Hi Jana, next project: a direct drive rotary motor for machine builders who make index tables, winders and gripper stations. They want to bolt the load straight to a turning face, with no gearbox to wear or rattle. I expect 800 a year. It needs 10.5 N m continuous, 28 N m peak and 300 rpm, endless both ways. The load is up to 30 kg on the axis, plus 40 N m of tilt. It must creep smoothly and hold its angle within 30 arc seconds either way.

It has to fit a 155 mm square, 170 mm in the direction the cables leave, be at most 90 mm high and weigh under 6.5 kg. Customers' plates expect a 120 h7 pilot 4 mm high, six M5 on a 130 mm circle and a 5 mm dowel hole midway between two of them. The bed has four M8 on a 112 mm square and two 4 mm dowels. They also want a clear 20 mm hole right through. The drives are fixed: 230 V, 2.5 A rms continuous, 7 A rms peak. They read incremental RS-422 signals, three commutation signals and a thermistor, all at 5 V. Normal CE rules for insulation and earthing apply. The bed is flat metal at up to 40 °C, and IP40 is enough. Motors may be shipped at -25 °C. A damaged cable must be replaceable without touching the winding.

We should make it for about 900 euros, all in. We have our own turning, milling, grinding, sheet metal and winding rooms, plus an assembly bench. Suppliers nearby do castings, forgings, stampings, mouldings, gears, circuit boards and plating, so pick what suits.

# The design

**Where the torque comes from**

The drive sets the first number: 10.5 N m from 2.5 A is 4.2 N m per ampere. With no gearbox, all of it must come from force at the air gap, so I want that gap far out.

A rotor inside the stator would be the usual choice. At the full 155 mm width, 24.5 mm of stator and a 3 mm housing leave a gap radius of 50 mm. With the rotor outside, a 140 mm cup with a 5 mm wall and 3 mm magnets puts the gap at 61.75 mm. At equal shear stress, and even with the spare 10 mm of height spent on a longer stack, the inner rotor gives about 9.6 N m. It loses. The price of the outer rotor is that the winding's heat must leave through the middle.

For smooth creeping I compare slot counts over 24 poles. With 36 slots the winding factor is 0.866 and the rotor meets 72 cogging positions a turn. With 27 slots it is 0.945 and 216, each weaker. I take 27.

The stack is 91 sheets of 0.35 mm electrical steel M270-35A, 31.85 mm long and 123 mm across. Its teeth are 6 mm wide and carry about 1.8 T. Each tooth has 60 turns of 0.56 mm wire, and nine coils in series make a phase of 540 turns. Torque at 2.5 A rms is 1.5 × 12 pole pairs × 540 × 0.945 × (1.8 T × 6 mm × 31.85 mm) × 3.54 A crest, about 11 N m. In proportion, 7 A would give 31 N m. Saturation takes some of that, and I carry 29 N m as an estimate to be tested.

At 300 rpm the back EMF between lines is 4.2 × 31.4 / √3 = 76 V. At 7 A the hot winding's 4.7 ohms add 57 V, and the inductive drop is still to be worked out.

The cup is also the magnets' return path. Half of a 13.5 mm wide pole at about 1 T passes through the wall, which is 5 mm thick but only 2 mm at the lip behind the lowest 3.5 mm of magnet. That makes about 1.4 T on average. Mild steel S235 carries that, so no separate iron ring is needed.

**Heat through the middle, and a bearing beside it**

A phase holds nine coils of 5.7 m, or 3.6 ohms cold. At 2.5 A the three phases lose 68 W cold and about 89 W at 100 °C. The current density is 10 A/mm², so the path to the bed matters. The stack sits on an aluminium hub that stands on an aluminium base. Steel for both would add about 1.3 kg to the estimated 5.6 kg and break the 6.5 kg limit, besides conducting worse.

The stack's 74 H6 bore is shrunk on a 74.07 ± 0.01 seat. That is 0.04 to 0.08 mm tight at 20 °C. At -25 °C the aluminium shrinks 0.037 mm more than the steel, so the loosest pair keeps about 0.004 mm. A 4 mm key backs it up. If it took the whole 28 N m, 757 N on 1.5 × 16 mm of flank would be 32 MPa.

For the bearing I consider a pair of thin angular contact bearings, 70 mm bore and 10 mm wide each. They need 20 mm of height where a crossed roller bearing of 70 × 86 × 8 needs 8, and would bring the motor to 92 mm. One preloaded crossed roller bearing takes tilt and thrust alone. With the axis level, the worst case, the equivalent static load is 2 × 40 / 0.077 + 300, about 1.3 kN.

Its bore must not sit on the hub. If the hub's top runs 25 K above a 40 °C bed, as I estimate, aluminium would outgrow the bearing by about 0.035 mm at 70 mm and squeeze the rollers. So the seat is on a C45 steel ring, drawn down by six M3 × 30 from the hub's foot. A second C45 ring with eight M3 holds the outer race in the cup. Both seats are 7.8 mm deep for a bearing 7.88 to 8 mm wide, so the screws always grip the race.

Under 40 N m the worst inner screw sees 4 × 40 / (6 × 0.063) = 420 N, against about 2,000 N of preload. The worst outer one sees 210 N against about 1,000 N. With the load hung from the face, its 300 N add 50 and 38 N.

**Half an arc minute with one read head**

A second read head would cancel the disc's eccentricity, but it costs another module and more board. I use one head and centre the disc instead. The 50 mm optical disc has 0.15 mm of play each way on the centre tube. Left there, it would err by 0.15 / 22 rad, about 1,400 arc seconds. Centred to 0.002 mm while the cup turns on its own bearing, it errs by 19. Then it is bonded and locked with a nut.

The tube gives the clear 20 mm bore. Made in one with the cup, it would lengthen the steel slug by 15.5 mm, or 1.9 kg of chips. As a separate piece it is pressed in and screwed from inside, so the pilot's face stays plain.

Three Hall latches sit 1.4 mm below the magnets' ends, 10 degrees apart, which is 120 electrical degrees. They tell the drive where to start.

**Mains, 5 V and three cables in a low base**

The slots have folded PET liners that stand 2.5 mm out of the stack, through end insulators 2.5 mm thick. PET wedges shut them. The coil ends wrap on 54 pins, and a ring-shaped board links these into a star, which saves hand wiring. A moulded holder roofs the Hall board, and a sleeve, shut at the top, surrounds the thermistor.

The power, encoder and Hall cables enter side by side through M8 glands. All plugs lie in a room that opens downward under a screwed cover, so signal cables can be changed there. The power cable's earth lug is screwed to a ledge inside, so that cable needs the base off as well: six M5, with the rotor and winding left alone.

A lip on the cup dips into the base, with 0.5 mm at the seam and beside the lip. These gaps keep out a 1 mm probe without a rubbing seal.

**What 800 a year allows**

The base, hub and cup are cut from solid, the clamp rings from tube. A die-cast base would still need its seat, underside and threads machined, and 800 a year is little to carry the tool. The cup wastes steel, but needs no forging die. The sheets are another matter: 72,800 a year justify a progressive die. The end insulators, magnet spacer and Hall holder are small enough for simple two-plate moulds. The bottom cover is laser-cut sheet.

**Lowering a magnetised cup over a stator**

The stack is bonded, its bore is ground, and it goes onto the chilled hub at 140 °C. The hub then serves as the winding arbor. The tube, magnets, bearing and disc go into the cup. I estimate 350 N of magnetic pull as the two halves meet, so the cup comes down on a jack, with a mandrel in the bore to keep the gap. The six long M3 are tightened from below. The encoder bracket and the wired base follow, then the plugs and the cover. In reverse, with the base, the bracket and those six screws out, the rotor lifts off and the bearing can be changed, but the disc must then be freed, centred and bonded again.

**Against the brief**

- Torque: 11 N m worked and 29 N m estimated, before bearing drag; both to be tested, and the margins are small. If either fails, the stack must grow into the spare 10 mm of height.
- Speed: 133 of the 230 V are used before the inductive drop; bearing heating at 300 rpm to be tested. Endless both ways: met, as no stop or wire joins the rotor.
- 30 kg and 40 N m: the clamp screws hold; the bearing's static rating is to be confirmed with its supplier, and the joint tested.
- Angle: 19 arc seconds from centring leave 11 for the disc's own error and tilt. The disc hangs 49 mm below the bearing, so 5 arc seconds of tilt use them up. I must work out the bearing's tilt, and add a second read head if it's more; to be tested. Smoothness: to be tested.
- Size: met, 140 mm wide, 151.5 mm over the glands, 80 mm high.
- Mass: estimated at 5.6 kg; to be weighed.
- Plate and 20 mm bore: met, with a 120 h7 pilot 4 mm high and six M5 on 130 mm. Bed: the M8 holes fit on 112 mm; I must ask where its dowels sit.
- Drive signals: A, B and index, three Hall signals and a thermistor are there. The RS-422 driver isn't in the model yet and must go on the encoder board.
- Insulation and earthing: to be tested.
- IP40: met by the 0.5 mm gaps.
- 40 °C bed: I estimate the winding 45 K above it; to be tested.
- Shipping at -25 °C: to be tested. The worst pair keeps only 0.004 mm of grip, and the key holds the stack against turning, not along the axis. I must work out that grip against the magnets' pull, and tighten the fit if it's too weak.
- Cable replacement: met, with the motor off its bed, though the power cable takes longer.
- 900 euros: not costed. One bearing, one read head, the linking board and few tools serve it.

Two weak spots stay open. A poor bed contact costs continuous torque, so the buyer must tell me how flat the beds are. The Hall hoods clear the turning magnets by only 0.5 mm; the tolerances must be added up, and the hoods lowered if they can touch. A third can hurt someone: there is no brake, so the table turns freely without power, and a load can run on, or swing down if it is off balance on a level axis. Whether the motor needs its own brake is a question for the buyer, not answered yet. The manual must carry two warnings: machine builders must keep people out of reach until the table has stopped, and must fit a brake in their machine wherever the load could swing down.

design.py (build123d, millimetres) builds the pieces and their assembly, and ends with product, the parts list, where each made piece names the folder of its shop programs. Part 1 of 2:

FILE: design.py
"""Outer-rotor direct drive rotary motor: 10.5 N m continuous, 28 N m peak."""
from math import cos, degrees, radians, sin, sqrt, tan

from build123d import *


# ---- Outside
OUTER_D = 140
HEIGHT = 80
EDGE = 0.5                  # edge break and lead-in
PILOT_D = 120
SHOULDER_Z = 76
BORE_D = 20                 # runs right through
LOAD_PCD, LOAD_HOLES, LOAD_THREAD_DEPTH = 130, 6, 10      # M5
LOAD_DOWEL_D, LOAD_DOWEL_DEPTH = 5, 8                     # H7, for an ISO 2338 pin
CUP_Z = 20                  # lower edge of the cup's wall
SEAM = 0.5
RIM_Z = CUP_Z - SEAM
SQUARE, CORNER_R, EAR_Z = 132, 10, 16.5
BLEND_R, PAD_BLEND_R = 8, 3.5
PAD_W = 60
BOLT_PITCH, BOLT_D = 112, 8.5                             # for M8 bolts
BASE_DOWEL_D = 4
BASE_DOWELS = [(60, -45.5), (-60, 45.5)]                  # H7
GLAND_Z, GLAND_PITCH = 8, 16                              # M8 x 1.25
GLAND_YS = (-GLAND_PITCH, 0, GLAND_PITCH)                 # power, encoder, Hall signals
GLAND_AF, GLAND_OUT, GLAND_THREAD_L = 11, 11.5, 10

# ---- Screws: pitch, tap drill, clearance hole and counterbore by size; ISO 4762 head and key
PITCH = {2.5: 0.45, 3: 0.5, 4: 0.7, 5: 0.8, 8: 1.25}
TAP_DRILL = {2.5: 2.05, 3: 2.5, 4: 3.3, 5: 4.2, 8: 6.8}
CLEARANCE = {2.5: 2.9, 3: 3.4, 5: 5.5}
COUNTERBORE = {3: (6, 3.2), 5: (9.5, 5.5)}
CAP_HEAD = {3: (5.5, 2.5), 5: (8.5, 4)}
CSK_D = 6.72                # ISO 10642 M3
POINT = 0.3                 # a drill's point, in diameters
SLIP, PRESS, GLUE = 0.04, 0.01, 0.05
MOULDED_PLAY = 0.2

# ---- Sealed crossed roller bearing RA7008 UU and its clamp rings
BEARING_ID, BEARING_OD, BEARING_W, BEARING_Z = 70, 86, 8, 65
BEARING_TOP = BEARING_Z + BEARING_W
ROLLERS, ROLLER_D, ROLLER_PCD, TRACK_DEPTH = 48, 3.5, 77, 2.45
BEARING_SEAT_D = BEARING_ID - 0.01                        # g5, on the steel inner clamp ring, which grows with heat as the bearing does
INNER_LAND_D, OUTER_LAND_D = 73.5, 80.5                   # each shoulder touches one ring only, and clears the seals
NIP = 0.2                   # each seat is so much shorter than the bearing, whose width is 0 to 0.12 under size: the screws always grip the ring
INNER_CLAMP_ID, INNER_CLAMP_T, INNER_CLAMP_SPIGOT = 49, 3, 2.5
INNER_CLAMP_PCD, INNER_CLAMP_SCREWS, INNER_SCREW_L = 63, 6, 30
INNER_SCREW_Z = BEARING_Z + NIP + 6 - INNER_SCREW_L       # under its head, in the hub
OUTER_CLAMP_OD, OUTER_CLAMP_T, OUTER_CLAMP_SPIGOT = 102, 4.5, 1.5
OUTER_CLAMP_PCD, OUTER_CLAMP_SCREWS = 94, 8
M3_DEPTH = 7.5

# ---- Stator: 27 slots, 60 turns of 0.56 wire on each tooth, nine coils in series to a phase
SLOTS = 27
SLOT_ANGLE = 360 / SLOTS
SHEET_T, SHEETS = 0.35, 91
STACK_Z = 21
STACK_L = SHEETS * SHEET_T
STACK_TOP = STACK_Z + STACK_L
STATOR_ID, STATOR_OD = 74, 123
TOOTH_W, SLOT_ROOT, SLOT_NECK, SLOT_OPENING, SLOT_R = 6, 42, 59.5, 2.2, 0.5
KEY_W, KEY_L, KEY_Z, KEY_FLOOR, KEYWAY_TOP = 4, 20, 37, 34.5, 38.8      # DIN 6885 A 4 x 4 x 20
KEY_ANGLE = -90             # tooth 0 stands over the key
TEETH = [KEY_ANGLE + k * SLOT_ANGLE for k in range(SLOTS)]
PEG_R, PEG_TEETH, PEG_HOLE_D, PEG_D, PEG_L = 40.5, (-7, 7), 2, 1.9, 2   # the end insulators go on one way only
PEG_TRAVEL = 0.3            # each way, in the far peg's slot: the moulded pegs' distance scatters by 0.25 against the sheet's
CREEPAGE = 2.5              # basic insulation at 230 V: the least way from winding to earth, through air or along a surface
LINER_T, LINER_L = 0.25, STACK_L + 2 * CREEPAGE
WEDGE_T, WEDGE_W = 0.5, 7
WEDGE_X = SLOT_NECK - LINER_T - GLUE - WEDGE_T
INSULATOR_T, INSULATOR_ID, INSULATOR_OD = CREEPAGE, 78, 122
CROWN = 0.5                 # a rounded ridge on each tooth lifts the wire over the liner's end
COLLAR_R, COLLAR_H = 41.9, 1
POST_H, POST_SIZE, FLANGE_SIZE = 3.7, (2.4, 2), (1.6, 5.4)              # radial, across
DRAFT = 1
WOUND_L = STACK_L + 2 * (INSULATOR_T + CROWN)
COIL_FROM, COIL_TO, WIRE_D = 42.4, 58.3, 0.56
COIL_GAP = 1.5              # the winding needle's lane; beside it 68 turns would fit, at 0.63 over the enamel
PIN_D, PIN_R, PIN_DEPTH, PIN_TAIL = 1, 40.6, 2.6, 0.6
PIN_ANGLES = (-SLOT_ANGLE / 4, SLOT_ANGLE / 4)            # start and finish of each coil, from its tooth
THERMISTOR_ANGLE, THERMISTOR_R, THERMISTOR_Z = TEETH[7] + SLOT_ANGLE / 2, 56, 10.5
THERMISTOR_SIZE, SLEEVE_WALL = (3.4, 0.55, 25), 0.45

# ---- Rotor: 24 poles over an air gap of 0.5
POLES = 24
AIR_GAP, MAGNET_T, MAGNET_L, MAGNET_ARC = 0.5, 3, 37, 12.5
MAGNET_R = STATOR_OD / 2 + AIR_GAP
YOKE_R = MAGNET_R + MAGNET_T
LIP_Z, LIP_D = 16.5, 134    # the lip dips into the base as a labyrinth
SPACER_Z, SPACER_T, SPACER_TEETH = LIP_Z + MAGNET_L, 3, 3
GATE_FLAT = 0.5             # on the spacer's rim: the gate's vestige, up to 0.5 high, stays inside the rim's circle
CUP_STEP_D = 124
BOSS_D, BOSS_Z, CEILING_Z = 46, 73.5, 76.5

# ---- Centre tube and encoder
TUBE_SPIGOT_D, TUBE_SPIGOT_L = 24, 5                      # pressed in; it lines the bore up to just under the chamfer
TUBE_FLANGE_D, TUBE_FLANGE_T, TUBE_PCD, TUBE_SCREWS, TUBE_THREAD_DEPTH = 44, 3, 37, 4, 4
TUBE_D, TUBE_TAIL_D, TUBE_END_Z = 30, 23.4, 1
DISC_OD, DISC_ID, DISC_T, DISC_Z = 50, 25.4, 1, 20
DISC_TRAVEL = 0.15          # each way, to centre its track on the bearing's axis
NUT_THREAD, NUT_PITCH, NUT_D, NUT_L, THREAD_RELIEF = 25, 1, 33, 5.5, 1.6
NUT_NOTCHES, NUT_NOTCH_W, NUT_NOTCH_DEPTH = 4, 4, 3
HEAD_R, HEAD_SIZE = 22, (7, 10, 4)                        # read head: radial, across, high
BRACKET_Z, BRACKET_T, BRACKET_ID, BRACKET_GAP = 14, 4, 35, 12
BRACKET_EAR_W, BRACKET_EAR_R, BRACKET_RELIEF_W = 8, 36, 3.6
PCB_T = 1.6
ENCODER_PCB_RS, ENCODER_PCB_ARC, ENCODER_TAB = (13.5, 26.5), 190, (27.4, 15)
ENCODER_SCREW_R, ENCODER_SCREW_ANGLES, ENCODER_TRAVEL = 21.5, (-78, 78), 0.8
ENCODER_MOUTH = 26.5

# ---- Hub
HUB_ID, HUB_Z, HUB_SEAT_DEPTH = 54, 8, 2
HUB_COLLAR_D, HUB_LAND_H = 77, 1
SHRINK = 0.07               # the interference of the stack's ground bore on the hub, which carries its heat and earths every sheet
SEAT_TOLERANCE = 0.01       # each way: the fit also holds the stack up against the magnets' pull, when the aluminium is cold too
HUB_PCD, HUB_SCREWS, HUB_THREAD_DEPTH = 64, 6, 11
HUB_DOWEL_D, HUB_DOWEL_L, HUB_DOWEL_DEPTH = 5, 8, 5
HUB_DOWEL_ANGLE = 135       # at the screws' five other positions the dowel meets solid metal
EAR_ANGLES = (45, 165, 285)                               # of the encoder bracket
CABLE_WAY_W = 16
RELIEF_W, RELIEF_DEPTH = 0.7, 0.3

# ---- Inside of the base
LIP_FLOOR_Z, POCKET_R, GLAND_WALL_X = 15.5, 66.5, 62
LEDGE_Z, TROUGH_Z, TROUGH_RS, TROUGH_ANGLES = 9, 5.5, (40, 58.3), (-86, 104)
ACCESS_D = 48
WINDOW_RS, WINDOW_ANGLES = (40.5, 57.5), (-66, 53)        # the terminal room, open from below: every plug lies in it
BAY_X, BAY_W = 45, 48
POCKET_BLEND_R, BAY_BLEND_R = 7, 3.5
HALL_RELIEF_R, HALL_RELIEF_ARC = 64.3, 30
COVER_T, COVER_LAP, COVER_EAR_W, COVER_PLAY, COVER_RECESS = 2.66, 1.5, 11, 0.3, 3
COVER_EARS = [(HUB_PCD / 2, 180), (62.5, -38), (62.5, 38)]               # radius, angle
LEDGE_SCREW_R, LEDGE_THREAD_DEPTH = 62.2, 6.2
EARTH_ANGLE, EARTH_THREAD_DEPTH = -58, 5.8
CABLE_R, POWER_CABLE_D, SIGNAL_CABLE_D, CORE_D, GLAND_BORE = 53.3, 4.7, 4.5, 1.5, 5.2
BREAKOUT_X, CORE_R = 58, 1.1                              # where the power cable's jacket ends, and the circle of its cores
LUG_T, LUG_L, LUG_TURN, WASHER_T = 0.8, 14, 10, 0.5

# ---- Phase board and Hall board
PHASE_PCB_RS = (STATOR_ID / 2 + 0.15, 59.5)               # the hub's foot is its pilot
PHASE_PCB_Z = STACK_Z - INSULATOR_T - POST_H              # its back lies on the insulator's posts and flanges
PHASE_TAB_R, PHASE_TAB_W, PHASE_RELIEF_D = 35, CABLE_WAY_W - 0.3, 2     # the tab clocks it in the hub's cable way
PHASE_NOTCH_R, PHASE_NOTCH_W = 53.2, 2.4                  # for the thermistor's sleeve
PIN_HOLE_D = 1.3
FIRST_COIL = 1              # the tooth at which phase U begins; the coils are counted clockwise from it
PHASE_SOCKET_ANGLE, PHASE_SOCKET_R, PHASE_MOUTH_Y = -52, 48.8, -3
PHASE_PIN_PITCH, PHASE_PIN_BACK, PHASE_HOLE_D = 4.2, 13.9, 1.4          # Molex Mini-Fit; its tails, cropped to 0.6, lie between two coils
HALL_ANGLE = TEETH[12]      # the middle tooth of a group of three
HALL_ANGLES = [k * 120 / (POLES / 2) for k in (-1, 0, 1)]  # 120 electrical degrees apart
HALL_R, HALL_Z = 61.5, 13.6                               # of the legs, and of the sensors' lower face
HALL_BODY, HALL_LEG_PITCH, HALL_BEND = (3, 4, 1.5), 1.27, 0.65      # TO-92S
HALL_PCB_RS, HALL_PCB_ARC, HALL_SCREW_ANGLES = (40.6, 66), 54, (-21, 21)
SOCKET_SET_BACK = 0.8       # of a socket's mouth from the board's edge
THERMISTOR_SOCKET_R = 44.4
HOLDER_T, HOLDER_RS, HOLDER_ARC = 1, (38.3, 66.2), 72
HOLDER_Z = LEDGE_Z + PCB_T
HOOD_WALL, HOOD_R, HOOD_ROOM = 0.85, 63.2, (4.2, 4.4)     # the room's middle; radial, across
HOOD_H = HALL_Z + HALL_BODY[2] + GLUE - HOLDER_Z

UP = (Align.CENTER, Align.CENTER, Align.MIN)
DOWN = (Align.CENTER, Align.CENTER, Align.MAX)

# ---- Turned sections: (radius, z), or (radius, z, chamfer)
CUP_OUTSIDE = [(BORE_D / 2, HEIGHT, EDGE), (PILOT_D / 2, HEIGHT, EDGE), (PILOT_D / 2, SHOULDER_Z),
               (OUTER_D / 2, SHOULDER_Z, EDGE), (OUTER_D / 2, CUP_Z, 0.2), (LIP_D / 2, CUP_Z), (LIP_D / 2, LIP_Z, 0.3)]
CUP_INSIDE = [(YOKE_R, LIP_Z, 0.3), (YOKE_R, SPACER_Z + SPACER_T), (CUP_STEP_D / 2, SPACER_Z + SPACER_T),
              (CUP_STEP_D / 2, BEARING_Z - OUTER_CLAMP_SPIGOT), (OUTER_CLAMP_OD / 2, BEARING_Z - OUTER_CLAMP_SPIGOT, 0.3),
              (OUTER_CLAMP_OD / 2, BEARING_Z + NIP), (BEARING_OD / 2, BEARING_Z + NIP, EDGE), (BEARING_OD / 2, BEARING_TOP),
              (OUTER_LAND_D / 2, BEARING_TOP), (OUTER_LAND_D / 2, BOSS_Z), (TUBE_SPIGOT_D / 2, BOSS_Z, 0.3),
              (TUBE_SPIGOT_D / 2, BOSS_Z + TUBE_SPIGOT_L + 0.1), (BORE_D / 2, BOSS_Z + TUBE_SPIGOT_L + 0.1)]
HUB_FOOT_R, HUB_SEAT_R = (STATOR_ID - SLIP) / 2, (STATOR_ID + SHRINK) / 2
HUB_SECTION = [(HUB_ID / 2, HUB_Z, EDGE), (HUB_FOOT_R, HUB_Z, EDGE), (HUB_FOOT_R, STACK_Z - 1.5), (HUB_SEAT_R, STACK_Z - 0.5),
               (HUB_SEAT_R, STACK_TOP - RELIEF_W), (HUB_SEAT_R - RELIEF_DEPTH, STACK_TOP - RELIEF_W), (HUB_SEAT_R - RELIEF_DEPTH, STACK_TOP),
               (HUB_COLLAR_D / 2, STACK_TOP), (HUB_COLLAR_D / 2, BEARING_Z - HUB_LAND_H), (INNER_LAND_D / 2, BEARING_Z - HUB_LAND_H),
               (INNER_LAND_D / 2, BEARING_Z, 0.2), (HUB_ID / 2, BEARING_Z, EDGE)]
INNER_CLAMP_FACE = NIP - BEARING_W                        # toward the hub, from under its flange
INNER_CLAMP_SECTION = [(INNER_CLAMP_ID / 2, INNER_CLAMP_FACE - INNER_CLAMP_SPIGOT, 0.3),
                       ((HUB_ID - SLIP / 2) / 2, INNER_CLAMP_FACE - INNER_CLAMP_SPIGOT, EDGE), ((HUB_ID - SLIP / 2) / 2, INNER_CLAMP_FACE),
                       (BEARING_SEAT_D / 2, INNER_CLAMP_FACE, EDGE), (BEARING_SEAT_D / 2, 0), (INNER_LAND_D / 2, 0, 0.2),
                       (INNER_LAND_D / 2, INNER_CLAMP_T, EDGE), (INNER_CLAMP_ID / 2, INNER_CLAMP_T, EDGE)]
OUTER_CLAMP_SECTION = [(OUTER_LAND_D / 2, 0, 0.3), ((OUTER_CLAMP_OD - SLIP) / 2, 0, EDGE),
                       ((OUTER_CLAMP_OD - SLIP) / 2, OUTER_CLAMP_T, EDGE), (OUTER_LAND_D / 2, OUTER_CLAMP_T, EDGE)]
DISC_SEAT_R, TUBE_SPIGOT_R = DISC_ID / 2 - DISC_TRAVEL, TUBE_SPIGOT_D / 2 + PRESS
TUBE_SECTION = [(BORE_D / 2, TUBE_END_Z, 0.3), (TUBE_TAIL_D / 2, TUBE_END_Z, 0.3), (TUBE_TAIL_D / 2, DISC_Z - NUT_L - 1),
                (NUT_THREAD / 2, DISC_Z - NUT_L - 0.2), (NUT_THREAD / 2, DISC_Z - THREAD_RELIEF + 0.1),
                (TUBE_TAIL_D / 2, DISC_Z - THREAD_RELIEF + 0.1), (TUBE_TAIL_D / 2, DISC_Z + 0.1), (DISC_SEAT_R, DISC_Z + 0.1),
                (DISC_SEAT_R, DISC_Z + DISC_T), (TUBE_D / 2, DISC_Z + DISC_T), (TUBE_D / 2, BOSS_Z - TUBE_FLANGE_T),
                (TUBE_FLANGE_D / 2, BOSS_Z - TUBE_FLANGE_T, 0.3), (TUBE_FLANGE_D / 2, BOSS_Z, 0.3),
                (TUBE_SPIGOT_R, BOSS_Z), (TUBE_SPIGOT_R, BOSS_Z + TUBE_SPIGOT_L, EDGE),
                (BORE_D / 2, BOSS_Z + TUBE_SPIGOT_L)]
NUT_SECTION = [(NUT_THREAD / 2, NUT_L), (NUT_D / 2, NUT_L, EDGE), (NUT_D / 2, 0, 0.3), (NUT_THREAD / 2, 0)]


def polar(r, angle):
    return r * cos(radians(angle)), r * sin(radians(angle))


def circle_of(pcd, count, start=0):
    return [polar(pcd / 2, start + k * 360 / count) for k in range(count)]


LOAD_SPOTS = circle_of(LOAD_PCD, LOAD_HOLES, 180 / LOAD_HOLES)
BOLT_SPOTS = [(x * BOLT_PITCH / 2, y * BOLT_PITCH / 2) for x, y in ((1, 1), (-1, 1), (-1, -1), (1, -1))]
HUB_SPOTS = circle_of(HUB_PCD, HUB_SCREWS, 180 / HUB_SCREWS)
HUB_DOWEL_SPOT = polar(HUB_PCD / 2, HUB_DOWEL_ANGLE)
EAR_SPOTS = [polar(HUB_PCD / 2, a) for a in EAR_ANGLES]
INNER_CLAMP_SPOTS = circle_of(INNER_CLAMP_PCD, INNER_CLAMP_SCREWS)
OUTER_CLAMP_SPOTS = circle_of(OUTER_CLAMP_PCD, OUTER_CLAMP_SCREWS)
TUBE_SPOTS = circle_of(TUBE_PCD, TUBE_SCREWS)
ENCODER_SPOTS = [polar(ENCODER_SCREW_R, a) for a in ENCODER_SCREW_ANGLES]
COVER_SPOTS = [polar(*ear) for ear in COVER_EARS]
HALL_SPOTS = [polar(LEDGE_SCREW_R, HALL_ANGLE + a) for a in HALL_SCREW_ANGLES]
EARTH_SPOT = polar(LEDGE_SCREW_R, EARTH_ANGLE)
PEG_SPOTS = [polar(PEG_R, k * SLOT_ANGLE) for k in PEG_TEETH]
PEG_SLOT = [(PEG_SPOTS[1][0], PEG_SPOTS[1][1] + side * PEG_TRAVEL) for side in (-1, 1)]      # its ends, in line with the two pegs
PIN_SPOTS = [polar(PIN_R, tooth + a) for tooth in TEETH for a in PIN_ANGLES]
# The socket's pins on the phase board, which lies face down: U, V, W from the inside
PHASE_SOCKET_PINS = [tuple(Vector(PHASE_SOCKET_R + k * PHASE_PIN_PITCH, PHASE_PIN_BACK - PHASE_MOUTH_Y).rotate(Axis.Z, -PHASE_SOCKET_ANGLE))[:2]
                     for k in (-1, 0, 1)]


# ---- Sketches and cutters that several features share
def chamfered(section):
    """The corners of a turned section, each chamfer replaced by its two ends."""
    points = []
    for k, (r, z, *size) in enumerate(section):
        for near in (section[k - 1], section[(k + 1) % len(section)]) if size else ():
            way = Vector(near[0] - r, near[1] - z).normalized() * size[0]
            points.append((r + way.X, z + way.Y))
        if not size:
            points.append((r, z))
    return points


def half_section(section):
    with BuildSketch(Plane.XZ) as sketch:
        Polygon(*chamfered(section), align=None)
    return sketch.sketch


def sector(inner, outer, arc, middle=0):
    """A piece of a ring, arc degrees long."""
    with BuildSketch() as sketch:
        with BuildLine():
            inside = CenterArc((0, 0), inner, middle - arc / 2, arc)
            outside = CenterArc((0, 0), outer, middle - arc / 2, arc)
            Line(inside @ 0, outside @ 0)
            Line(inside @ 1, outside @ 1)
        make_face()
    return sketch.sketch


def sharp(sketch):
    """The corners of a sketch at which two edges meet at an angle."""
    corners = []
    for v in sketch.vertices():
        ways = [e % end for e in sketch.edges() for end in (0, 1) if (e @ end - Vector(v)).length < 0.001]
        if len(ways) == 2 and abs(ways[0].dot(ways[1])) < 0.999:
            corners.append(v)
    return corners


def drill_depth(size, depth):
    return depth + 1.6 * PITCH[size]


def blind_hole(d, depth, drill, drilled):
    """A tapped or reamed hole from z = 0 down, with the drilled hole and its point below."""
    with BuildPart() as hole:
        revolve(half_section([(0, 0), (d / 2, 0), (d / 2, -depth), (drill / 2, -depth), (drill / 2, -drilled),
                              (0, -drilled - POINT * drill)]), Axis.Z)
    return hole.part


def tapped(size, depth):
    return blind_hole(size, depth, TAP_DRILL[size], drill_depth(size, depth))


def reamed(d, depth):
    return blind_hole(d, depth, d - 0.2, depth + 0.6)


def facing_down(spots, z):
    return [Location((x, y, z), (180, 0, 0)) for x, y in spots]


def facing_up(spots, z):
    return [Location((x, y, z)) for x, y in spots]


def base_outline():
    with BuildSketch() as sketch:
        RectangleRounded(SQUARE, SQUARE, CORNER_R)
        Circle(OUTER_D / 2)
        Rectangle(OUTER_D / 2, PAD_W, align=(Align.MIN, Align.CENTER))
        fillet([v for v in sharp(sketch) if v.X < SQUARE / 2 - 1], BLEND_R)
        fillet([v for v in sharp(sketch) if v.X < OUTER_D / 2 - 1], PAD_BLEND_R)
    return sketch.sketch


def rim_outline():
    with BuildSketch() as sketch:
        Circle(OUTER_D / 2)
        Rectangle(OUTER_D / 2, PAD_W, align=(Align.MIN, Align.CENTER))
        fillet([v for v in sharp(sketch) if v.X < OUTER_D / 2 - 1], PAD_BLEND_R)
    return sketch.sketch


def pocket_outline():
    with BuildSketch() as sketch:
        Circle(POCKET_R)
        with Locations((GLAND_WALL_X, 0)):
            Rectangle(OUTER_D, OUTER_D, align=(Align.MIN, Align.CENTER), mode=Mode.SUBTRACT)
        fillet(sharp(sketch), POCKET_BLEND_R)
    return sketch.sketch


def between(radii, angles):
    return sector(*radii, angles[1] - angles[0], sum(angles) / 2)


def trough_outline():
    """Room under the power socket and the Hall board."""
    with BuildSketch() as sketch:
        add(between(TROUGH_RS, TROUGH_ANGLES))
        fillet(sharp(sketch), POCKET_BLEND_R)
    return sketch.sketch


def hall_relief_outline():
    """Widens the trough under the Hall sensors' legs."""
    with BuildSketch() as sketch:
        add(sector(CABLE_R, HALL_RELIEF_R, HALL_RELIEF_ARC, HALL_ANGLE))
        fillet(sharp(sketch), BAY_BLEND_R)
    return sketch.sketch


def opening_outline(lap=0, ear_w=0):
    """Through the base's floor: the encoder's opening, its cable's way, the terminal room and the bay behind the glands."""
    lap_angle = degrees(lap / WINDOW_RS[0])
    with BuildSketch() as sketch:
        Circle(ACCESS_D / 2 + lap)
        Rectangle(CABLE_R, CABLE_WAY_W + 2 * lap, align=(Align.MIN, Align.CENTER))
        add(between((WINDOW_RS[0] - lap, WINDOW_RS[1] + lap), (WINDOW_ANGLES[0] - lap_angle, WINDOW_ANGLES[1] + lap_angle)))
        with Locations((BAY_X, 0)):
            Rectangle(GLAND_WALL_X - BAY_X + lap, BAY_W + 2 * lap, align=(Align.MIN, Align.CENTER))
        for r, angle in COVER_EARS if ear_w else ():
            SlotCenterPoint(polar(r - COVER_EAR_W / 2, angle), polar(r, angle), ear_w)
        fillet(sharp(sketch), BAY_BLEND_R)
    return sketch.sketch


def cover_outline(play=0):
    return opening_outline(COVER_LAP + play, COVER_EAR_W + 2 * play)


def bracket_outline():
    """A pilot ring with three ears. Beside each ear a relief clears the corner of the hub's notch."""
    ear_w = BRACKET_EAR_W - 2 * SLIP
    with BuildSketch() as sketch:
        Circle((HUB_ID - 2 * SLIP) / 2)
        for angle in EAR_ANGLES:
            with Locations(Rot(0, 0, angle)):
                RectangleRounded(BRACKET_EAR_R, ear_w, 2, align=(Align.MIN, Align.CENTER))
                with Locations(*[(HUB_ID / 2, side * (ear_w / 2 + BRACKET_RELIEF_W / 2)) for side in (-1, 1)]):
                    SlotCenterToCenter(2, BRACKET_RELIEF_W, mode=Mode.SUBTRACT)
    return sketch.sketch


def slot_corners():
    """One side of a slot that lies along +x: root, neck of the tooth, opening, and a point beyond the rim."""
    half = radians(SLOT_ANGLE / 2)
    root, neck = ((x, x * tan(half) - TOOTH_W / 2 / cos(half)) for x in (SLOT_ROOT, SLOT_NECK))
    return [root, neck, (SLOT_NECK, SLOT_OPENING / 2), (STATOR_OD / 2 + 0.6, SLOT_OPENING / 2)]


def slot_outline():
    side = slot_corners()
    with BuildSketch() as sketch:
        Polygon(*[(x, -y) for x, y in side], *side[::-1], align=None)
        fillet([v for v in sketch.vertices() if abs(v.Y) > SLOT_OPENING / 2 + 0.01], SLOT_R)
    return sketch.sketch


def toothed_ring(inner_d, outer_d):
    with BuildSketch() as sketch:
        Circle(outer_d / 2)
        Circle(inner_d / 2, mode=Mode.SUBTRACT)
        with PolarLocations(0, SLOTS, SLOT_ANGLE / 2):
            add(slot_outline(), mode=Mode.SUBTRACT)
    return sketch.sketch


def encoder_board_outline():
    with BuildSketch() as sketch:
        add(sector(*ENCODER_PCB_RS, ENCODER_PCB_ARC))
        fillet(sharp(sketch), 1)
        with Locations((ENCODER_TAB[0], 0)):
            Rectangle(5, ENCODER_TAB[1], align=(Align.MAX, Align.CENTER))
        with Locations(*ENCODER_SPOTS):
            SlotCenterToCenter(ENCODER_TRAVEL, CLEARANCE[2.5], mode=Mode.SUBTRACT)
    return sketch.sketch


def phase_board_outline():
    with BuildSketch() as sketch:
        Circle(PHASE_PCB_RS[1])
        Circle(PHASE_PCB_RS[0], mode=Mode.SUBTRACT)
        with Locations((PHASE_TAB_R, 0)):
            Rectangle(PIN_R - PHASE_TAB_R, PHASE_TAB_W, align=(Align.MIN, Align.CENTER))
        with Locations(*[(PHASE_TAB_R + 0.5, side * (PHASE_TAB_W + PHASE_RELIEF_D) / 2) for side in (-1, 1)]):
            SlotCenterToCenter(PHASE_RELIEF_D, PHASE_RELIEF_D, mode=Mode.SUBTRACT)
        with Locations(Location(polar(PHASE_PCB_RS[1], -THERMISTOR_ANGLE), -THERMISTOR_ANGLE)):
            SlotOverall(2 * (PHASE_PCB_RS[1] - PHASE_NOTCH_R), PHASE_NOTCH_W, mode=Mode.SUBTRACT)
    return sketch.sketch


def hall_board_outline():
    with BuildSketch() as sketch:
        add(sector(*HALL_PCB_RS, HALL_PCB_ARC))
        fillet(sharp(sketch), 1)
    return sketch.sketch


# ---- Made pieces
def make_base():
    with BuildPart() as base:
        extrude(base_outline(), EAR_Z)
        extrude(rim_outline(), RIM_Z)
        with Locations((0, 0, LIP_FLOOR_Z)):
            Cylinder(LIP_D / 2 + SEAM, RIM_Z, align=UP, mode=Mode.SUBTRACT)
        extrude(Pos(0, 0, LEDGE_Z) * pocket_outline(), RIM_Z, mode=Mode.SUBTRACT)
        extrude(Pos(0, 0, TROUGH_Z) * trough_outline(), RIM_Z, mode=Mode.SUBTRACT)
        extrude(Pos(0, 0, TROUGH_Z) * hall_relief_outline(), RIM_Z, mode=Mode.SUBTRACT)
        # seat of the hub
        Cylinder(TROUGH_RS[0], HUB_Z + HUB_SEAT_DEPTH, align=UP)
        with Locations((0, 0, HUB_Z)):
            Cylinder(STATOR_ID / 2, HUB_SEAT_DEPTH, align=UP, mode=Mode.SUBTRACT)
        chamfer(base.edges(Select.LAST).filter_by(GeomType.CIRCLE).group_by(Axis.Z)[-1].sort_by(SortBy.RADIUS)[0], 0.3)
        extrude(opening_outline(), LIP_FLOOR_Z, mode=Mode.SUBTRACT)
        extrude(cover_outline(COVER_PLAY), COVER_RECESS, mode=Mode.SUBTRACT)
        with Locations(*BOLT_SPOTS):
            Hole(BOLT_D / 2)
        with Locations(*BASE_DOWELS):
            Hole(BASE_DOWEL_D / 2)
        with Locations((*HUB_DOWEL_SPOT, HUB_Z)):         # blind, so that the dowel cannot work its way out
            add(reamed(HUB_DOWEL_D - 2 * PRESS, HUB_DOWEL_L / 2), mode=Mode.SUBTRACT)
        with Locations(*facing_down(HUB_SPOTS, 0)):
            CounterBoreHole(CLEARANCE[5] / 2, COUNTERBORE[5][0] / 2, COUNTERBORE[5][1])
        with Locations(*COVER_SPOTS):
            Cylinder(3 / 2, LEDGE_Z, align=UP, mode=Mode.SUBTRACT)
        with Locations(*facing_up(HALL_SPOTS, LEDGE_Z)):
            add(tapped(3, LEDGE_THREAD_DEPTH), mode=Mode.SUBTRACT)
        with Locations((*EARTH_SPOT, LEDGE_Z)):
            add(tapped(4, EARTH_THREAD_DEPTH), mode=Mode.SUBTRACT)
        with Locations(*[Location((OUTER_D / 2, y, GLAND_Z), (0, 90, 0)) for y in GLAND_YS]):
            Cylinder(8 / 2, OUTER_D / 2 - GLAND_WALL_X + 2 * PITCH[8], align=DOWN, mode=Mode.SUBTRACT)
    return base.part


def make_rotor_cup():
    """Also the magnets' back iron. Output face: pilot 120 h7, six M5 on 130, dowel hole 5 H7."""
    with BuildPart() as cup:
        revolve(half_section(CUP_OUTSIDE + CUP_INSIDE), Axis.Z)
        with BuildSketch(Plane.XY.offset(BOSS_Z)):        # room for the inner clamp ring
            Circle(OUTER_LAND_D / 2)
            Circle(BOSS_D / 2, mode=Mode.SUBTRACT)
        extrude(amount=CEILING_Z - BOSS_Z, mode=Mode.SUBTRACT)
        with Locations(*facing_up(LOAD_SPOTS, SHOULDER_Z)):
            add(tapped(5, LOAD_THREAD_DEPTH), mode=Mode.SUBTRACT)
        with Locations((LOAD_PCD / 2, 0, SHOULDER_Z)):
            add(reamed(LOAD_DOWEL_D, LOAD_DOWEL_DEPTH), mode=Mode.SUBTRACT)
        with Locations(*facing_down(OUTER_CLAMP_SPOTS, BEARING_Z)):
            add(tapped(3, M3_DEPTH), mode=Mode.SUBTRACT)
        with Locations(*facing_down(TUBE_SPOTS, BOSS_Z)):
            add(tapped(3, TUBE_THREAD_DEPTH), mode=Mode.SUBTRACT)
    return cup.part


def make_hub():
    """Carries the stator and leads its heat to the base. The bearing's inner ring stands on its top face."""
    notch_h = BRACKET_Z + BRACKET_T - HUB_Z
    with BuildPart() as hub:
        revolve(half_section(HUB_SECTION), Axis.Z)
        for angle, width in [(0, CABLE_WAY_W)] + [(a, BRACKET_EAR_W) for a in EAR_ANGLES]:
            with Locations(Location((0, 0, HUB_Z), angle)):
                Box(STATOR_ID, width, notch_h, align=(Align.MIN, Align.CENTER, Align.MIN), mode=Mode.SUBTRACT)
        with BuildSketch(Plane(polar(KEY_FLOOR, KEY_ANGLE), x_dir=polar(1, KEY_ANGLE + 90), z_dir=polar(1, KEY_ANGLE))):
            with Locations((0, KEY_Z)):
                SlotOverall(KEY_L, KEY_W, rotation=90)
        extrude(amount=KEY_W, mode=Mode.SUBTRACT)
        with Locations(*facing_down(INNER_CLAMP_SPOTS, HUB_Z)):
            CounterBoreHole(CLEARANCE[3] / 2, COUNTERBORE[3][0] / 2, INNER_SCREW_Z - HUB_Z)
        with Locations(*facing_down(HUB_SPOTS, HUB_Z)):
            add(tapped(5, HUB_THREAD_DEPTH), mode=Mode.SUBTRACT)
        with Locations(*facing_down(EAR_SPOTS, HUB_Z + notch_h)):
            add(tapped(3, M3_DEPTH), mode=Mode.SUBTRACT)
        with Locations(*facing_down([HUB_DOWEL_SPOT], HUB_Z)):
            add(reamed(HUB_DOWEL_D + 3 * PRESS, HUB_DOWEL_DEPTH), mode=Mode.SUBTRACT)
    return hub.part


def make_inner_clamp_ring():
    """The bearing's steel seat. Screws from the hub's foot draw its flange down; with them out, the whole rotor lifts off."""
    with BuildPart() as ring:
        revolve(half_section(INNER_CLAMP_SECTION), Axis.Z)
        with Locations(*facing_down(INNER_CLAMP_SPOTS, INNER_CLAMP_FACE)):
            add(tapped(3, M3_DEPTH), mode=Mode.SUBTRACT)
    return ring.part


def make_outer_clamp_ring():
    with BuildPart() as ring:
        revolve(half_section(OUTER_CLAMP_SECTION), Axis.Z)
        with Locations(*facing_up(OUTER_CLAMP_SPOTS, OUTER_CLAMP_T)):
            CounterBoreHole(CLEARANCE[3] / 2, COUNTERBORE[3][0] / 2, COUNTERBORE[3][1])
    return ring.part


def make_centre_tube():
    """Carries the encoder disc. Pressed and screwed into the cup from inside, not turned in one with it"""
    with BuildPart() as tube:
        revolve(half_section(TUBE_SECTION), Axis.Z)
        with Locations(*facing_up(TUBE_SPOTS, BOSS_Z)):
            Hole(CLEARANCE[3] / 2)
    return tube.part


def make_disc_nut():
    with BuildPart() as nut:
        revolve(half_section(NUT_SECTION), Axis.Z)
        with Locations(*facing_up(circle_of(NUT_D, NUT_NOTCHES), NUT_L)):      # for a lock nut socket
            Hole(NUT_NOTCH_W / 2, NUT_NOTCH_DEPTH)
    return nut.part


def make_encoder_bracket():
    with BuildPart() as bracket:
        extrude(bracket_outline(), BRACKET_T)
        Hole(BRACKET_ID / 2)
        Box(HUB_ID, BRACKET_GAP, BRACKET_T, align=(Align.MIN, Align.CENTER, Align.MIN), mode=Mode.SUBTRACT)      # for the read head
        with Locations(*EAR_SPOTS):
            Hole(CLEARANCE[3] / 2)
        with Locations(*ENCODER_SPOTS):
            Hole(2.5 / 2)
    return bracket.part


def make_bottom_cover():
    with BuildPart() as cover:
        extrude(cover_outline(), COVER_T)
        Hole(TUBE_TAIL_D / 2 + SEAM)
        with Locations(*facing_down(COVER_SPOTS, 0)):
            CounterSinkHole(CLEARANCE[3] / 2, CSK_D / 2, counter_sink_angle=90)
    return cover.part


def make_lamination():
    """A round hole locates each end insulator by one peg, and a slot clocks it by the other."""
    with BuildPart() as sheet:
        extrude(toothed_ring(STATOR_ID, STATOR_OD), SHEET_T)
        Box(KEYWAY_TOP, KEY_W + SLIP, SHEET_T, align=(Align.MIN, Align.CENTER, Align.MIN), mode=Mode.SUBTRACT)
        with Locations(PEG_SPOTS[0]):
            Hole(PEG_HOLE_D / 2)
        with BuildSketch():
            SlotCenterPoint(PEG_SPOTS[1], PEG_SLOT[1], PEG_HOLE_D)
        extrude(amount=SHEET_T, mode=Mode.SUBTRACT)
    return sheet.part


def make_end_insulator():
    """Covers one end of the stack. Posts and flanges keep the end turns on the teeth; the lower one's collar holds the coil pins."""
    flange_x = COIL_TO + MOULDED_PLAY
    with BuildPart() as insulator:
        extrude(toothed_ring(INSULATOR_ID, INSULATOR_OD), INSULATOR_T)
        with BuildSketch(Plane.XY.offset(INSULATOR_T)):
            Circle(COLLAR_R)
            Circle(INSULATOR_ID / 2, mode=Mode.SUBTRACT)
        extrude(amount=COLLAR_H)
        with BuildPart(mode=Mode.PRIVATE) as tooth:       # what stands on one tooth: crown, flange and post
            with BuildSketch(Plane.YZ.offset(PIN_R)):
                with Locations((0, INSULATOR_T + CROWN)):
                    RectangleRounded(TOOTH_W - MOULDED_PLAY, INSULATOR_T, CROWN + MOULDED_PLAY, align=(Align.CENTER, Align.MAX))
            extrude(amount=flange_x + FLANGE_SIZE[0] / 2 - PIN_R)
            with BuildSketch(Plane.XY.offset(INSULATOR_T)):
                with Locations((flange_x, 0)):
                    Rectangle(*FLANGE_SIZE, align=(Align.MIN, Align.CENTER))
                with Locations((INSULATOR_ID / 4 + COLLAR_R / 2, 0)):
                    Rectangle(*POST_SIZE)
            extrude(amount=POST_H, taper=DRAFT)
        with PolarLocations(0, SLOTS):
            add(tooth.part)
        with Locations(*[(*polar(PIN_R, k * SLOT_ANGLE + a), INSULATOR_T + COLLAR_H) for k in range(SLOTS) for a in PIN_ANGLES]):
            Hole((PIN_D - SLIP) / 2, PIN_DEPTH)
        with BuildSketch():
            with Locations(*PEG_SPOTS):
                Circle(PEG_D / 2)
        extrude(amount=-PEG_L)
        chamfer(insulator.edges().group_by(Axis.Z)[0], 0.3)
    return insulator.part


def make_slot_liner():
    """Folded film that lines a slot, covers both tooth tips up to the opening, and stands out of the stack at both ends."""
    with BuildPart() as liner:
        with BuildSketch():
            root, neck, _, _ = slot_corners()
            Polygon(*[(x, -y) for x, y in (root, neck)], neck, root, align=None)
            wall = fillet(vertices(), SLOT_R)
            add(offset(wall, -LINER_T, mode=Mode.PRIVATE), mode=Mode.SUBTRACT)
            with Locations((SLOT_NECK, 0)):
                Rectangle(3, SLOT_OPENING, mode=Mode.SUBTRACT)
        extrude(amount=LINER_L)
    return liner.part


def make_slot_wedge():
    """Slides in under the liner's lips and shuts the slot. Its leading corners are cut off."""
    with BuildPart() as wedge:
        with BuildSketch():
            Rectangle(LINER_L, WEDGE_W, align=(Align.MIN, Align.CENTER))
            chamfer(vertices().group_by(Axis.X)[0], EDGE)
        extrude(amount=WEDGE_T)
    return wedge.part


def make_magnet_spacer():
    """Its teeth set the magnets' pitch, and it keeps their ends off the steel shoulder."""
    inner, outer = MAGNET_R + MOULDED_PLAY, YOKE_R - MOULDED_PLAY
    with BuildPart() as spacer:
        revolve(half_section([(inner, 0), (outer, 0), (outer, SPACER_T, EDGE), (inner, SPACER_T)]), Axis.Z)
        with BuildSketch():
            with PolarLocations(0, POLES, 180 / POLES):
                add(sector(inner + 0.2, outer - 0.2, 360 / POLES - MAGNET_ARC - 2 * degrees(MOULDED_PLAY / inner)))
        extrude(amount=-SPACER_TEETH)
        with Locations((outer - GATE_FLAT, 0)):           # between two teeth
            Box(GATE_FLAT, outer, SPACER_T, align=(Align.MIN, Align.CENTER, Align.MIN), mode=Mode.SUBTRACT)
    return spacer.part


def hoods(wall=0):
    """The room round each Hall sensor, or with a wall the hood that shuts it in."""
    with BuildPart() as blocks:
        with BuildSketch():
            with Locations(*[Location(polar(HOOD_R, a), a) for a in HALL_ANGLES]):
                Rectangle(*[size + 2 * wall for size in HOOD_ROOM])
        extrude(amount=HOOD_H + wall, taper=DRAFT)
    return blocks.part


def make_hall_holder():
    """The barrier between mains and 5 V: a roof over the Hall board and its plugs, and a hood over each sensor."""
    with BuildPart() as holder:
        with BuildSketch():
            add(sector(*HOLDER_RS, HOLDER_ARC))
            fillet(vertices(), 1)
        extrude(amount=HOLDER_T)
        add(hoods(HOOD_WALL))
        add(hoods(), mode=Mode.SUBTRACT)
        with Locations(*[polar(LEDGE_SCREW_R, a) for a in HALL_SCREW_ANGLES]):
            Hole(CLEARANCE[3] / 2)
    return holder.part


def make_phase_board():
    """Links the 54 coil pins into a star. Its parts' side faces the base."""
    with BuildPart() as board:
        extrude(phase_board_outline(), PCB_T)
        with Locations(*[(x, -y) for x, y in PIN_SPOTS]):
            Hole(PIN_HOLE_D / 2)
        with Locations(*PHASE_SOCKET_PINS):
            Hole(PHASE_HOLE_D / 2)
    return board.part


def make_hall_board():
    with BuildPart() as board:
        extrude(hall_board_outline(), PCB_T)
        with Locations(*[polar(LEDGE_SCREW_R, a) for a in HALL_SCREW_ANGLES]):
            Hole(3.2 / 2)
        with Locations(*[Location(polar(HALL_R, a), a) for a in HALL_ANGLES]):
            with GridLocations(0, HALL_LEG_PITCH, 1, 3):
                Hole(0.75 / 2)
    return board.part


def make_encoder_board():
    with BuildPart() as board:
        extrude(encoder_board_outline(), PCB_T)
    return board.part


# ---- Bought pieces
def bearing_ring(seat_d, side):
    """One ring with its V track; side is 1 for the outer ring and -1 for the inner."""
    land, middle = ROLLER_PCD / 2 + side * 0.05, BEARING_W / 2
    return half_section([(seat_d / 2, 0, EDGE), (seat_d / 2, BEARING_W, EDGE), (land, BEARING_W, 0.3), (land, middle + TRACK_DEPTH),
                         (land + side * TRACK_DEPTH, middle), (land, middle - TRACK_DEPTH), (land, 0, 0.3)])


def make_bearing_inner_ring():
    with BuildPart() as ring:
        revolve(bearing_ring(BEARING_ID, -1), Axis.Z)
    return ring.part


def make_bearing_outer_ring():
    """With the rollers, which cross in turn; all drawn as one with this ring, without the spacers and the lip seals"""
    with BuildPart() as ring:
        revolve(bearing_ring(BEARING_OD, 1), Axis.Z)
        with Locations(*[Rot(0, 0, (k + 0.5) * 360 / ROLLERS) * Pos(ROLLER_PCD / 2 + 0.3, 0, BEARING_W / 2) * Rot(0, 45 * (-1) ** k, 0) for k in range(ROLLERS)]):
            Cylinder(ROLLER_D / 2, ROLLER_D)
    return ring.part


def make_magnet():
    with BuildPart() as magnet:
        extrude(sector(MAGNET_R, YOKE_R - GLUE, MAGNET_ARC), MAGNET_L)
    return magnet.part


def make_coil():
    """The wire on the tooth along +x, with its two ends wrapped round their pins; the turns are one solid"""
    window = TOOTH_W + 2 * LINER_T
    half = radians(SLOT_ANGLE / 2)
    with BuildPart() as coil:
        for x in (COIL_FROM, COIL_TO):
            build = x * tan(half) - COIL_GAP / 2 / cos(half) - window / 2
            with BuildSketch(Plane.YZ.offset(x)):
                RectangleRounded(window + 2 * build, WOUND_L + 2 * build, build + CROWN)
        loft(ruled=True)
        with BuildSketch(Plane.YZ):
            RectangleRounded(window, WOUND_L, CROWN)
        extrude(amount=STATOR_OD, mode=Mode.SUBTRACT)
        with BuildSketch(Plane.XY.offset(CROWN - WOUND_L / 2 - COLLAR_H - GLUE)):
            with Locations(*[polar(PIN_R, a) for a in PIN_ANGLES]):
                Circle(PIN_D / 2 + WIRE_D)
                Rectangle(COIL_FROM - PIN_R + 2 * WIRE_D, WIRE_D, align=(Align.MIN, Align.CENTER))
                Circle(PIN_D / 2 + GLUE / 2, mode=Mode.SUBTRACT)
        extrude(amount=-WIRE_D)
    return coil.part


def make_coil_pin():
    with BuildPart() as pin:
        Cylinder(PIN_D / 2, PIN_DEPTH + POST_H - COLLAR_H + PCB_T + PIN_TAIL, align=UP)
        chamfer(pin.edges().filter_by(GeomType.CIRCLE), 0.3)
    return pin.part


def make_thermistor():
    with BuildPart() as thermistor:
        Box(*THERMISTOR_SIZE, align=UP)
    return thermistor.part


def make_thermistor_sleeve():
    """Shut at the top. It reaches from the middle of the slot to below the phase board."""
    width, thick, length = THERMISTOR_SIZE
    with BuildPart() as sleeve:
        Box(width + 2 * SLEEVE_WALL, thick + 2 * SLEEVE_WALL, length + 2 * SLEEVE_WALL, align=UP)
        fillet(sleeve.edges().filter_by(Axis.Z), SLEEVE_WALL)
        Box(*THERMISTOR_SIZE, align=UP, mode=Mode.SUBTRACT)
    return sleeve.part


def make_hall_sensor():
    """It lies on its marked face, with its legs bent down at x = 0."""
    leg, leg_z = 0.4, 1.15
    with BuildPart() as sensor:
        with Locations((HALL_BEND, 0, 0)):
            Box(*HALL_BODY, align=(Align.MIN, Align.CENTER, Align.MIN))
        chamfer(sensor.edges().filter_by(Axis.X).group_by(Axis.Z)[0], 0.7)
        with Locations(*[(0, k * HALL_LEG_PITCH, leg_z) for k in (-1, 0, 1)]):
            Box(HALL_BEND, leg, leg, align=(Align.MIN, Align.CENTER, Align.MAX))
            Box(leg, leg, HALL_Z + leg_z - LEDGE_Z + 0.8, align=DOWN)
    return sensor.part


def make_encoder_disc():
    with BuildPart() as disc:
        revolve(half_section([(DISC_ID / 2, 0), (DISC_OD / 2, 0), (DISC_OD / 2, DISC_T), (DISC_ID / 2, DISC_T, 0.3)]), Axis.Z)
    return disc.part


def make_read_head():
    with BuildPart() as head:
        Box(*HEAD_SIZE, align=UP)
        with Locations((0, 0, HEAD_SIZE[2])):             # window of the light source and the detector
            Box(3.5, 6, 0.4, align=DOWN, mode=Mode.SUBTRACT)
    return head.part


def make_gland():
    """Its sealing face is z = 0, and the thread points to -z. Body, cap nut and the rubber that grips the cable are one solid"""
    corner = GLAND_AF / sqrt(3)
    with BuildPart() as gland:
        for z, h in ((0, 2.7), (3.5, 4.8)):               # hexagons of the body and of the cap nut
            with BuildSketch(Plane.XY.offset(z)):
                RegularPolygon(corner, 6, rotation=30)
            extrude(amount=h)
        revolve(half_section([(0, 0), (corner, 0), (corner, 2.3), (GLAND_AF / 2 - 0.1, 2.7), (GLAND_AF / 2 - 0.1, 3.5), (corner, 4),
                              (corner, 7.8), (GLAND_AF / 2 - 0.1, 8.3), (0, 8.3)]), Axis.Z, mode=Mode.INTERSECT)
        Cylinder(GLAND_AF / 2 - 0.7, GLAND_OUT, align=UP)
        fillet(gland.edges().sort_by(Axis.Z)[-1], 2)
        Cylinder(8 / 2, GLAND_THREAD_L, align=DOWN)
        Hole(GLAND_BORE / 2)
    return gland.part


def make_key():
    with BuildPart() as key:
        with BuildSketch(Plane.YZ):
            SlotOverall(KEY_L, KEY_W, rotation=90)
        extrude(amount=KEY_W)
    return key.part


def make_dowel():
    with BuildPart() as dowel:
        Cylinder(HUB_DOWEL_D / 2, HUB_DOWEL_L, align=UP)
        chamfer(dowel.edges().filter_by(GeomType.CIRCLE), 0.4)
    return dowel.part

def make_cap_screw(size, length):
    head_d, key = CAP_HEAD[size]
    with BuildPart() as screw:
        revolve(half_section([(0, -length), (size / 2, -length, 0.12 * size), (size / 2, 0), (head_d / 2, 0),
                              (head_d / 2, size, 0.1 * size), (0, size)]), Axis.Z)
        with BuildSketch(Plane.XY.offset(size)):
            RegularPolygon(key / 2, 6, major_radius=False)
        extrude(amount=-0.55 * size, mode=Mode.SUBTRACT)
    return screw.part


def make_button_screw(size, length):
    head_r, head_h = 0.95 * size, 0.55 * size
    with BuildPart() as screw:
        with BuildSketch(Plane.XZ):
            with BuildLine():
                Polyline((0.45 * size, head_h), (0, head_h), (0, -length), (size / 2, -length), (size / 2, 0), (head_r, 0), (head_r, 0.15 * head_h))
                RadiusArc((0.45 * size, head_h), (head_r, 0.15 * head_h), size)
            make_face()
        revolve(axis=Axis.Z)
        with BuildSketch(Plane.XY.offset(head_h)):
            RegularPolygon({2.5: 1.5, 3: 2, 4: 2.5}[size] / 2, 6, major_radius=False)
        extrude(amount=-0.35 * size, mode=Mode.SUBTRACT)
    return screw.part


def make_countersunk_screw(size, length):
    with BuildPart() as screw:
        revolve(half_section([(0, -length), (size / 2, -length, 0.3), (size / 2, (size - CSK_D) / 2), (CSK_D / 2, 0), (0, 0)]), Axis.Z)
        with BuildSketch():
            RegularPolygon(2 / 2, 6, major_radius=False)
        extrude(amount=-1.1, mode=Mode.SUBTRACT)
    return screw.part


def make_earth_lug():
    with BuildPart() as lug:
        with BuildSketch():
            Circle(3.8)
            Rectangle(3, LUG_L, align=(Align.CENTER, Align.MIN))
        extrude(amount=LUG_T)
        with BuildSketch(Plane.XZ.offset(-LUG_L)):        # crimp barrel
            with Locations((0, 1.7)):
                Circle(1.7)
                Circle(CORE_D / 2 + 0.05, mode=Mode.SUBTRACT)
        extrude(amount=6)
        Hole(4.3 / 2)
    return lug.part


def make_lock_washer():
    with BuildPart() as washer:
        with BuildSketch():
            Circle(3.1)
            with PolarLocations(3.3, 10):
                Rectangle(1.2, 1.2)
            Circle(4.3 / 2, mode=Mode.SUBTRACT)
        extrude(amount=WASHER_T)
    return washer.part


# Connectors: width, depth and height of the socket, how far its plug stands out, its wall, and how far the plug goes in
POWER_PLUG = (13.8, 12.8, 5.6, 11, 0.7, 8.6)              # Molex Mini-Fit, 3 ways
ENCODER_PLUG = (13.25, 4.1, 4.25, 3, 0.6, 2.9)            # JST GH, 8 ways
HALL_PLUG = (9, 4.25, 2.95, 2, 0.5, 3.25)                 # JST SH, 7 ways
THERMISTOR_PLUG = (5.75, 4.1, 4.25, 3, 0.6, 2.9)          # JST GH, 2 ways


def keyed_mouth(width, height, wall):
    """The section of a plug, with the notch that lets it in one way only."""
    with BuildSketch(Plane.XZ) as sketch:
        with Locations((0, height / 2)):
            Rectangle(width - 2 * wall, height - 2 * wall)
        with Locations((width / 2 - wall, wall)):
            Rectangle(wall, wall, align=(Align.MAX, Align.MIN), mode=Mode.SUBTRACT)
    return sketch.sketch


def make_socket(width, depth, height, stands_out, wall, reach):
    """It lies on the board at z = 0, with its mouth at y = 0, open toward +y."""
    with BuildPart() as socket:
        Box(width, depth, height, align=(Align.CENTER, Align.MAX, Align.MIN))
        extrude(keyed_mouth(width, height, wall), reach, dir=(0, -1, 0), mode=Mode.SUBTRACT)
    return socket.part


def make_plug(width, depth, height, stands_out, wall, reach):
    with BuildPart() as plug:
        with Locations((0, 0, height / 2)):
            Box(width - wall, stands_out, height - wall, align=(Align.CENTER, Align.MIN, Align.CENTER))
        extrude(keyed_mouth(width, height, wall), reach, dir=(0, -1, 0))
    return plug.part


# ---- Places
def turned(angle, z=0):
    return Location((0, 0, z), angle)


FLIP = Rot(180, 0, 0)
HANG = Rot(0, 180, 0)
POWER_AT = turned(PHASE_SOCKET_ANGLE, PHASE_PCB_Z - PCB_T) * Pos(PHASE_SOCKET_R, PHASE_MOUTH_Y) * HANG
ENCODER_AT = Location((ENCODER_MOUTH, 0, BRACKET_Z - PCB_T), -90) * HANG
HALL_AT, THERMISTOR_AT = (turned(HALL_ANGLE - HALL_PCB_ARC / 2, LEDGE_Z) * Pos(r, SOCKET_SET_BACK) * Rot(0, 0, 180) * HANG
                          for r in (CABLE_R, THERMISTOR_SOCKET_R))
SLEEVE_AT = turned(THERMISTOR_ANGLE, THERMISTOR_Z) * Pos(THERMISTOR_R, 0)
LUG_AT = Location((*EARTH_SPOT, LEDGE_Z), EARTH_ANGLE + LUG_TURN)


def way(place, at, heading):
    """A point of a cable and its direction there, given in a piece's own frame."""
    point = (place * Pos(*at)).position
    return ["stator", [round(v, 2) for v in point], [round(v, 3) for v in (place * Pos(Vector(at) + Vector(heading))).position - point]]


def into_plug(place, plug, across=0):
    return way(place, (across, plug[3], plug[2] / 2), (0, -1, 0))


def through_gland(y):
    return [way(Location(), (x, y, GLAND_Z), (-1, 0, 0)) for x in (OUTER_D / 2 + GLAND_OUT - 1, GLAND_WALL_X - 2)]


def from_jacket(y, z):
    """A core where it leaves the power cable's jacket, so many places from the middle."""
    return way(Location(), (BREAKOUT_X, GLAND_YS[0] + y * CORE_R, GLAND_Z + z * CORE_R), (-1, 0, 0))


names = lambda piece, count, first=1: [f"{piece}-{k}" for k in range(first, first + count)]
BELOW, ABOVE = [0, 0, -1], [0, 0, 1]


def put(copies, side=None, travel=20):
    step = {"put": copies if isinstance(copies, list) else [copies]}
    return step | {"from": side, "travel": travel} if side else step


def plug_in(copy, place, plug, aside=0):
    """From its place outward: out of the socket, so far aside from the wall, and down through the base's opening."""
    moves = [(0, plug[5] + 0.4, 0), (aside, 0, 0), (0, 0, 15)]
    return {"put": [copy], "path": [way(place, (0, 0, 0), move)[2] for move in moves if any(move)]}


if __name__ == "__main__":
    lamination, liner, coil, insulator, magnet = make_lamination(), make_slot_liner(), make_coil(), make_end_insulator(), make_magnet()
    wedge, pin, gland, hall_sensor = make_slot_wedge(), make_coil_pin(), make_gland(), make_hall_sensor()
    m3x6, m3x8, m3x10, m3_long = (make_cap_screw(3, length) for length in (6, 8, 10, INNER_SCREW_L))
    m5x12, button_m25x5, button_m3x8 = make_cap_screw(5, 12), make_button_screw(2.5, 5), make_button_screw(3, 8)
    sunk_m3x8 = make_countersunk_screw(3, 8)

    assembly = Compound(children=[
        Location() * make_base(),  # Base
        Location() * make_rotor_cup(),  # Rotor cup
        Location() * make_hub(),  # Hub
        Pos(0, 0, BEARING_Z) * make_bearing_inner_ring(),  # Bearing inner ring
        Pos(0, 0, BEARING_Z) * make_bearing_outer_ring(),  # Bearing outer ring
        Pos(0, 0, BEARING_TOP) * make_inner_clamp_ring(),  # Inner clamp ring
        Pos(0, 0, BEARING_Z) * FLIP * make_outer_clamp_ring(),  # Outer clamp ring
        *[place * m3_long for place in facing_down(INNER_CLAMP_SPOTS, INNER_SCREW_Z)],  # Inner clamp screw
        *[place * m3x8 for place in facing_down(OUTER_CLAMP_SPOTS, BEARING_Z - OUTER_CLAMP_T + COUNTERBORE[3][1])],  # Outer clamp screw
        Pos(0, 0, SPACER_Z) * make_magnet_spacer(),  # Magnet spacer
        *[turned(k * 360 / POLES, LIP_Z) * magnet for k in range(POLES)],  # Rotor magnet
        Location() * make_centre_tube(),  # Centre tube
        *[place * m3x6 for place in facing_down(TUBE_SPOTS, BOSS_Z - TUBE_FLANGE_T)],  # Tube screw
        Pos(0, 0, DISC_Z) * make_encoder_disc(),  # Encoder disc
        Pos(0, 0, DISC_Z) * FLIP * make_disc_nut(),  # Disc nut
        *[turned(KEY_ANGLE, STACK_Z + k * SHEET_T) * lamination for k in range(SHEETS)],  # Stator lamination
        turned(KEY_ANGLE, STACK_Z) * FLIP * insulator,  # End insulator-1
        turned(KEY_ANGLE, STACK_TOP) * insulator,  # End insulator-2
        *[place * pin for place in facing_up(PIN_SPOTS, PHASE_PCB_Z - PCB_T - PIN_TAIL)],  # Coil pin
        *[turned(a + SLOT_ANGLE / 2, STACK_Z - CREEPAGE) * liner for a in TEETH],  # Slot liner
        *[turned(a, STACK_Z + STACK_L / 2) * coil for a in TEETH],  # Stator coil
        *[turned(a + SLOT_ANGLE / 2, STACK_Z - CREEPAGE) * Pos(WEDGE_X + WEDGE_T, 0) * Rot(0, -90, 0) * wedge for a in TEETH],  # Slot wedge
        SLEEVE_AT * make_thermistor(),  # Thermistor
        SLEEVE_AT * make_thermistor_sleeve(),  # Thermistor sleeve
        turned(KEY_ANGLE, KEY_Z) * Pos(KEY_FLOOR, 0) * make_key(),  # Stator key
        Pos(0, 0, PHASE_PCB_Z) * FLIP * make_phase_board(),  # Phase board
        POWER_AT * make_socket(*POWER_PLUG),  # Power socket
        POWER_AT * make_plug(*POWER_PLUG),  # Power plug
        Pos(0, 0, BRACKET_Z) * make_encoder_bracket(),  # Encoder bracket
        *[place * m3x10 for place in facing_down(EAR_SPOTS, BRACKET_Z)],  # Bracket screw
        Pos(0, 0, BRACKET_Z) * FLIP * make_encoder_board(),  # Encoder board
        Pos(HEAD_R, 0, BRACKET_Z) * make_read_head(),  # Read head
        *[place * button_m25x5 for place in facing_down(ENCODER_SPOTS, BRACKET_Z - PCB_T)],  # Encoder board screw
        ENCODER_AT * make_socket(*ENCODER_PLUG),  # Encoder socket
        ENCODER_AT * make_plug(*ENCODER_PLUG),  # Encoder plug
        turned(HALL_ANGLE, HOLDER_Z) * FLIP * make_hall_board(),  # Hall board
        turned(HALL_ANGLE, HOLDER_Z) * make_hall_holder(),  # Hall holder
        *[turned(HALL_ANGLE + a, HALL_Z) * Pos(HALL_R, 0) * hall_sensor for a in HALL_ANGLES],  # Hall sensor
        *[place * button_m3x8 for place in facing_up(HALL_SPOTS, HOLDER_Z + HOLDER_T)],  # Hall board screw
        HALL_AT * make_socket(*HALL_PLUG),  # Hall socket
        HALL_AT * make_plug(*HALL_PLUG),  # Hall plug
        THERMISTOR_AT * make_socket(*THERMISTOR_PLUG),  # Thermistor socket
        THERMISTOR_AT * make_plug(*THERMISTOR_PLUG),  # Thermistor plug
        *[Location((OUTER_D / 2, y, GLAND_Z), (0, 90, 0)) * gland for y in GLAND_YS],  # Cable gland
        LUG_AT * make_earth_lug(),  # Earth lug
        Pos(*EARTH_SPOT, LEDGE_Z + LUG_T) * make_lock_washer(),  # Earth lock washer
        Pos(*EARTH_SPOT, LEDGE_Z + LUG_T + WASHER_T) * make_button_screw(4, 6),  # Earth screw
        Pos(*HUB_DOWEL_SPOT, HUB_Z - HUB_DOWEL_L / 2) * make_dowel(),  # Hub dowel
        *[place * m5x12 for place in facing_down(HUB_SPOTS, COUNTERBORE[5][1])],  # Hub screw
        Pos(0, 0, COVER_RECESS - COVER_T) * make_bottom_cover(),  # Bottom cover
        *[place * sunk_m3x8 for place in facing_down(COVER_SPOTS, COVER_RECESS - COVER_T)],  # Cover screw
    ])

    laminations, liners, coils = names("Stator lamination", SHEETS), names("Slot liner", SLOTS), names("Stator coil", SLOTS)
    wedges, pins, magnets = names("Slot wedge", SLOTS), names("Coil pin", 2 * SLOTS), names("Rotor magnet", POLES)
    bearing = "crossed roller bearing RA7008 UU CC0 P5, 70 x 86 x 8, preloaded, greased for life, with a lip seal on each side"

    product = {
        "name": "DDRE-140-080 direct drive rotary motor",
        "yearly": 800,
        "pieces": {
            "Base": {"folder": "base", "material": "aluminium 6061-T6", "finish": "black anodised"},
            "Rotor cup": {"folder": "rotor_cup", "material": "mild steel S235", "finish": "nickel"},
            "Hub": {"folder": "hub", "material": "aluminium 6061-T6", "finish": "aluminium"},
            "Inner clamp ring": {"folder": "inner_clamp_ring", "material": "steel C45", "finish": "blackened steel"},
            "Outer clamp ring": {"folder": "outer_clamp_ring", "material": "steel C45", "finish": "blackened steel"},
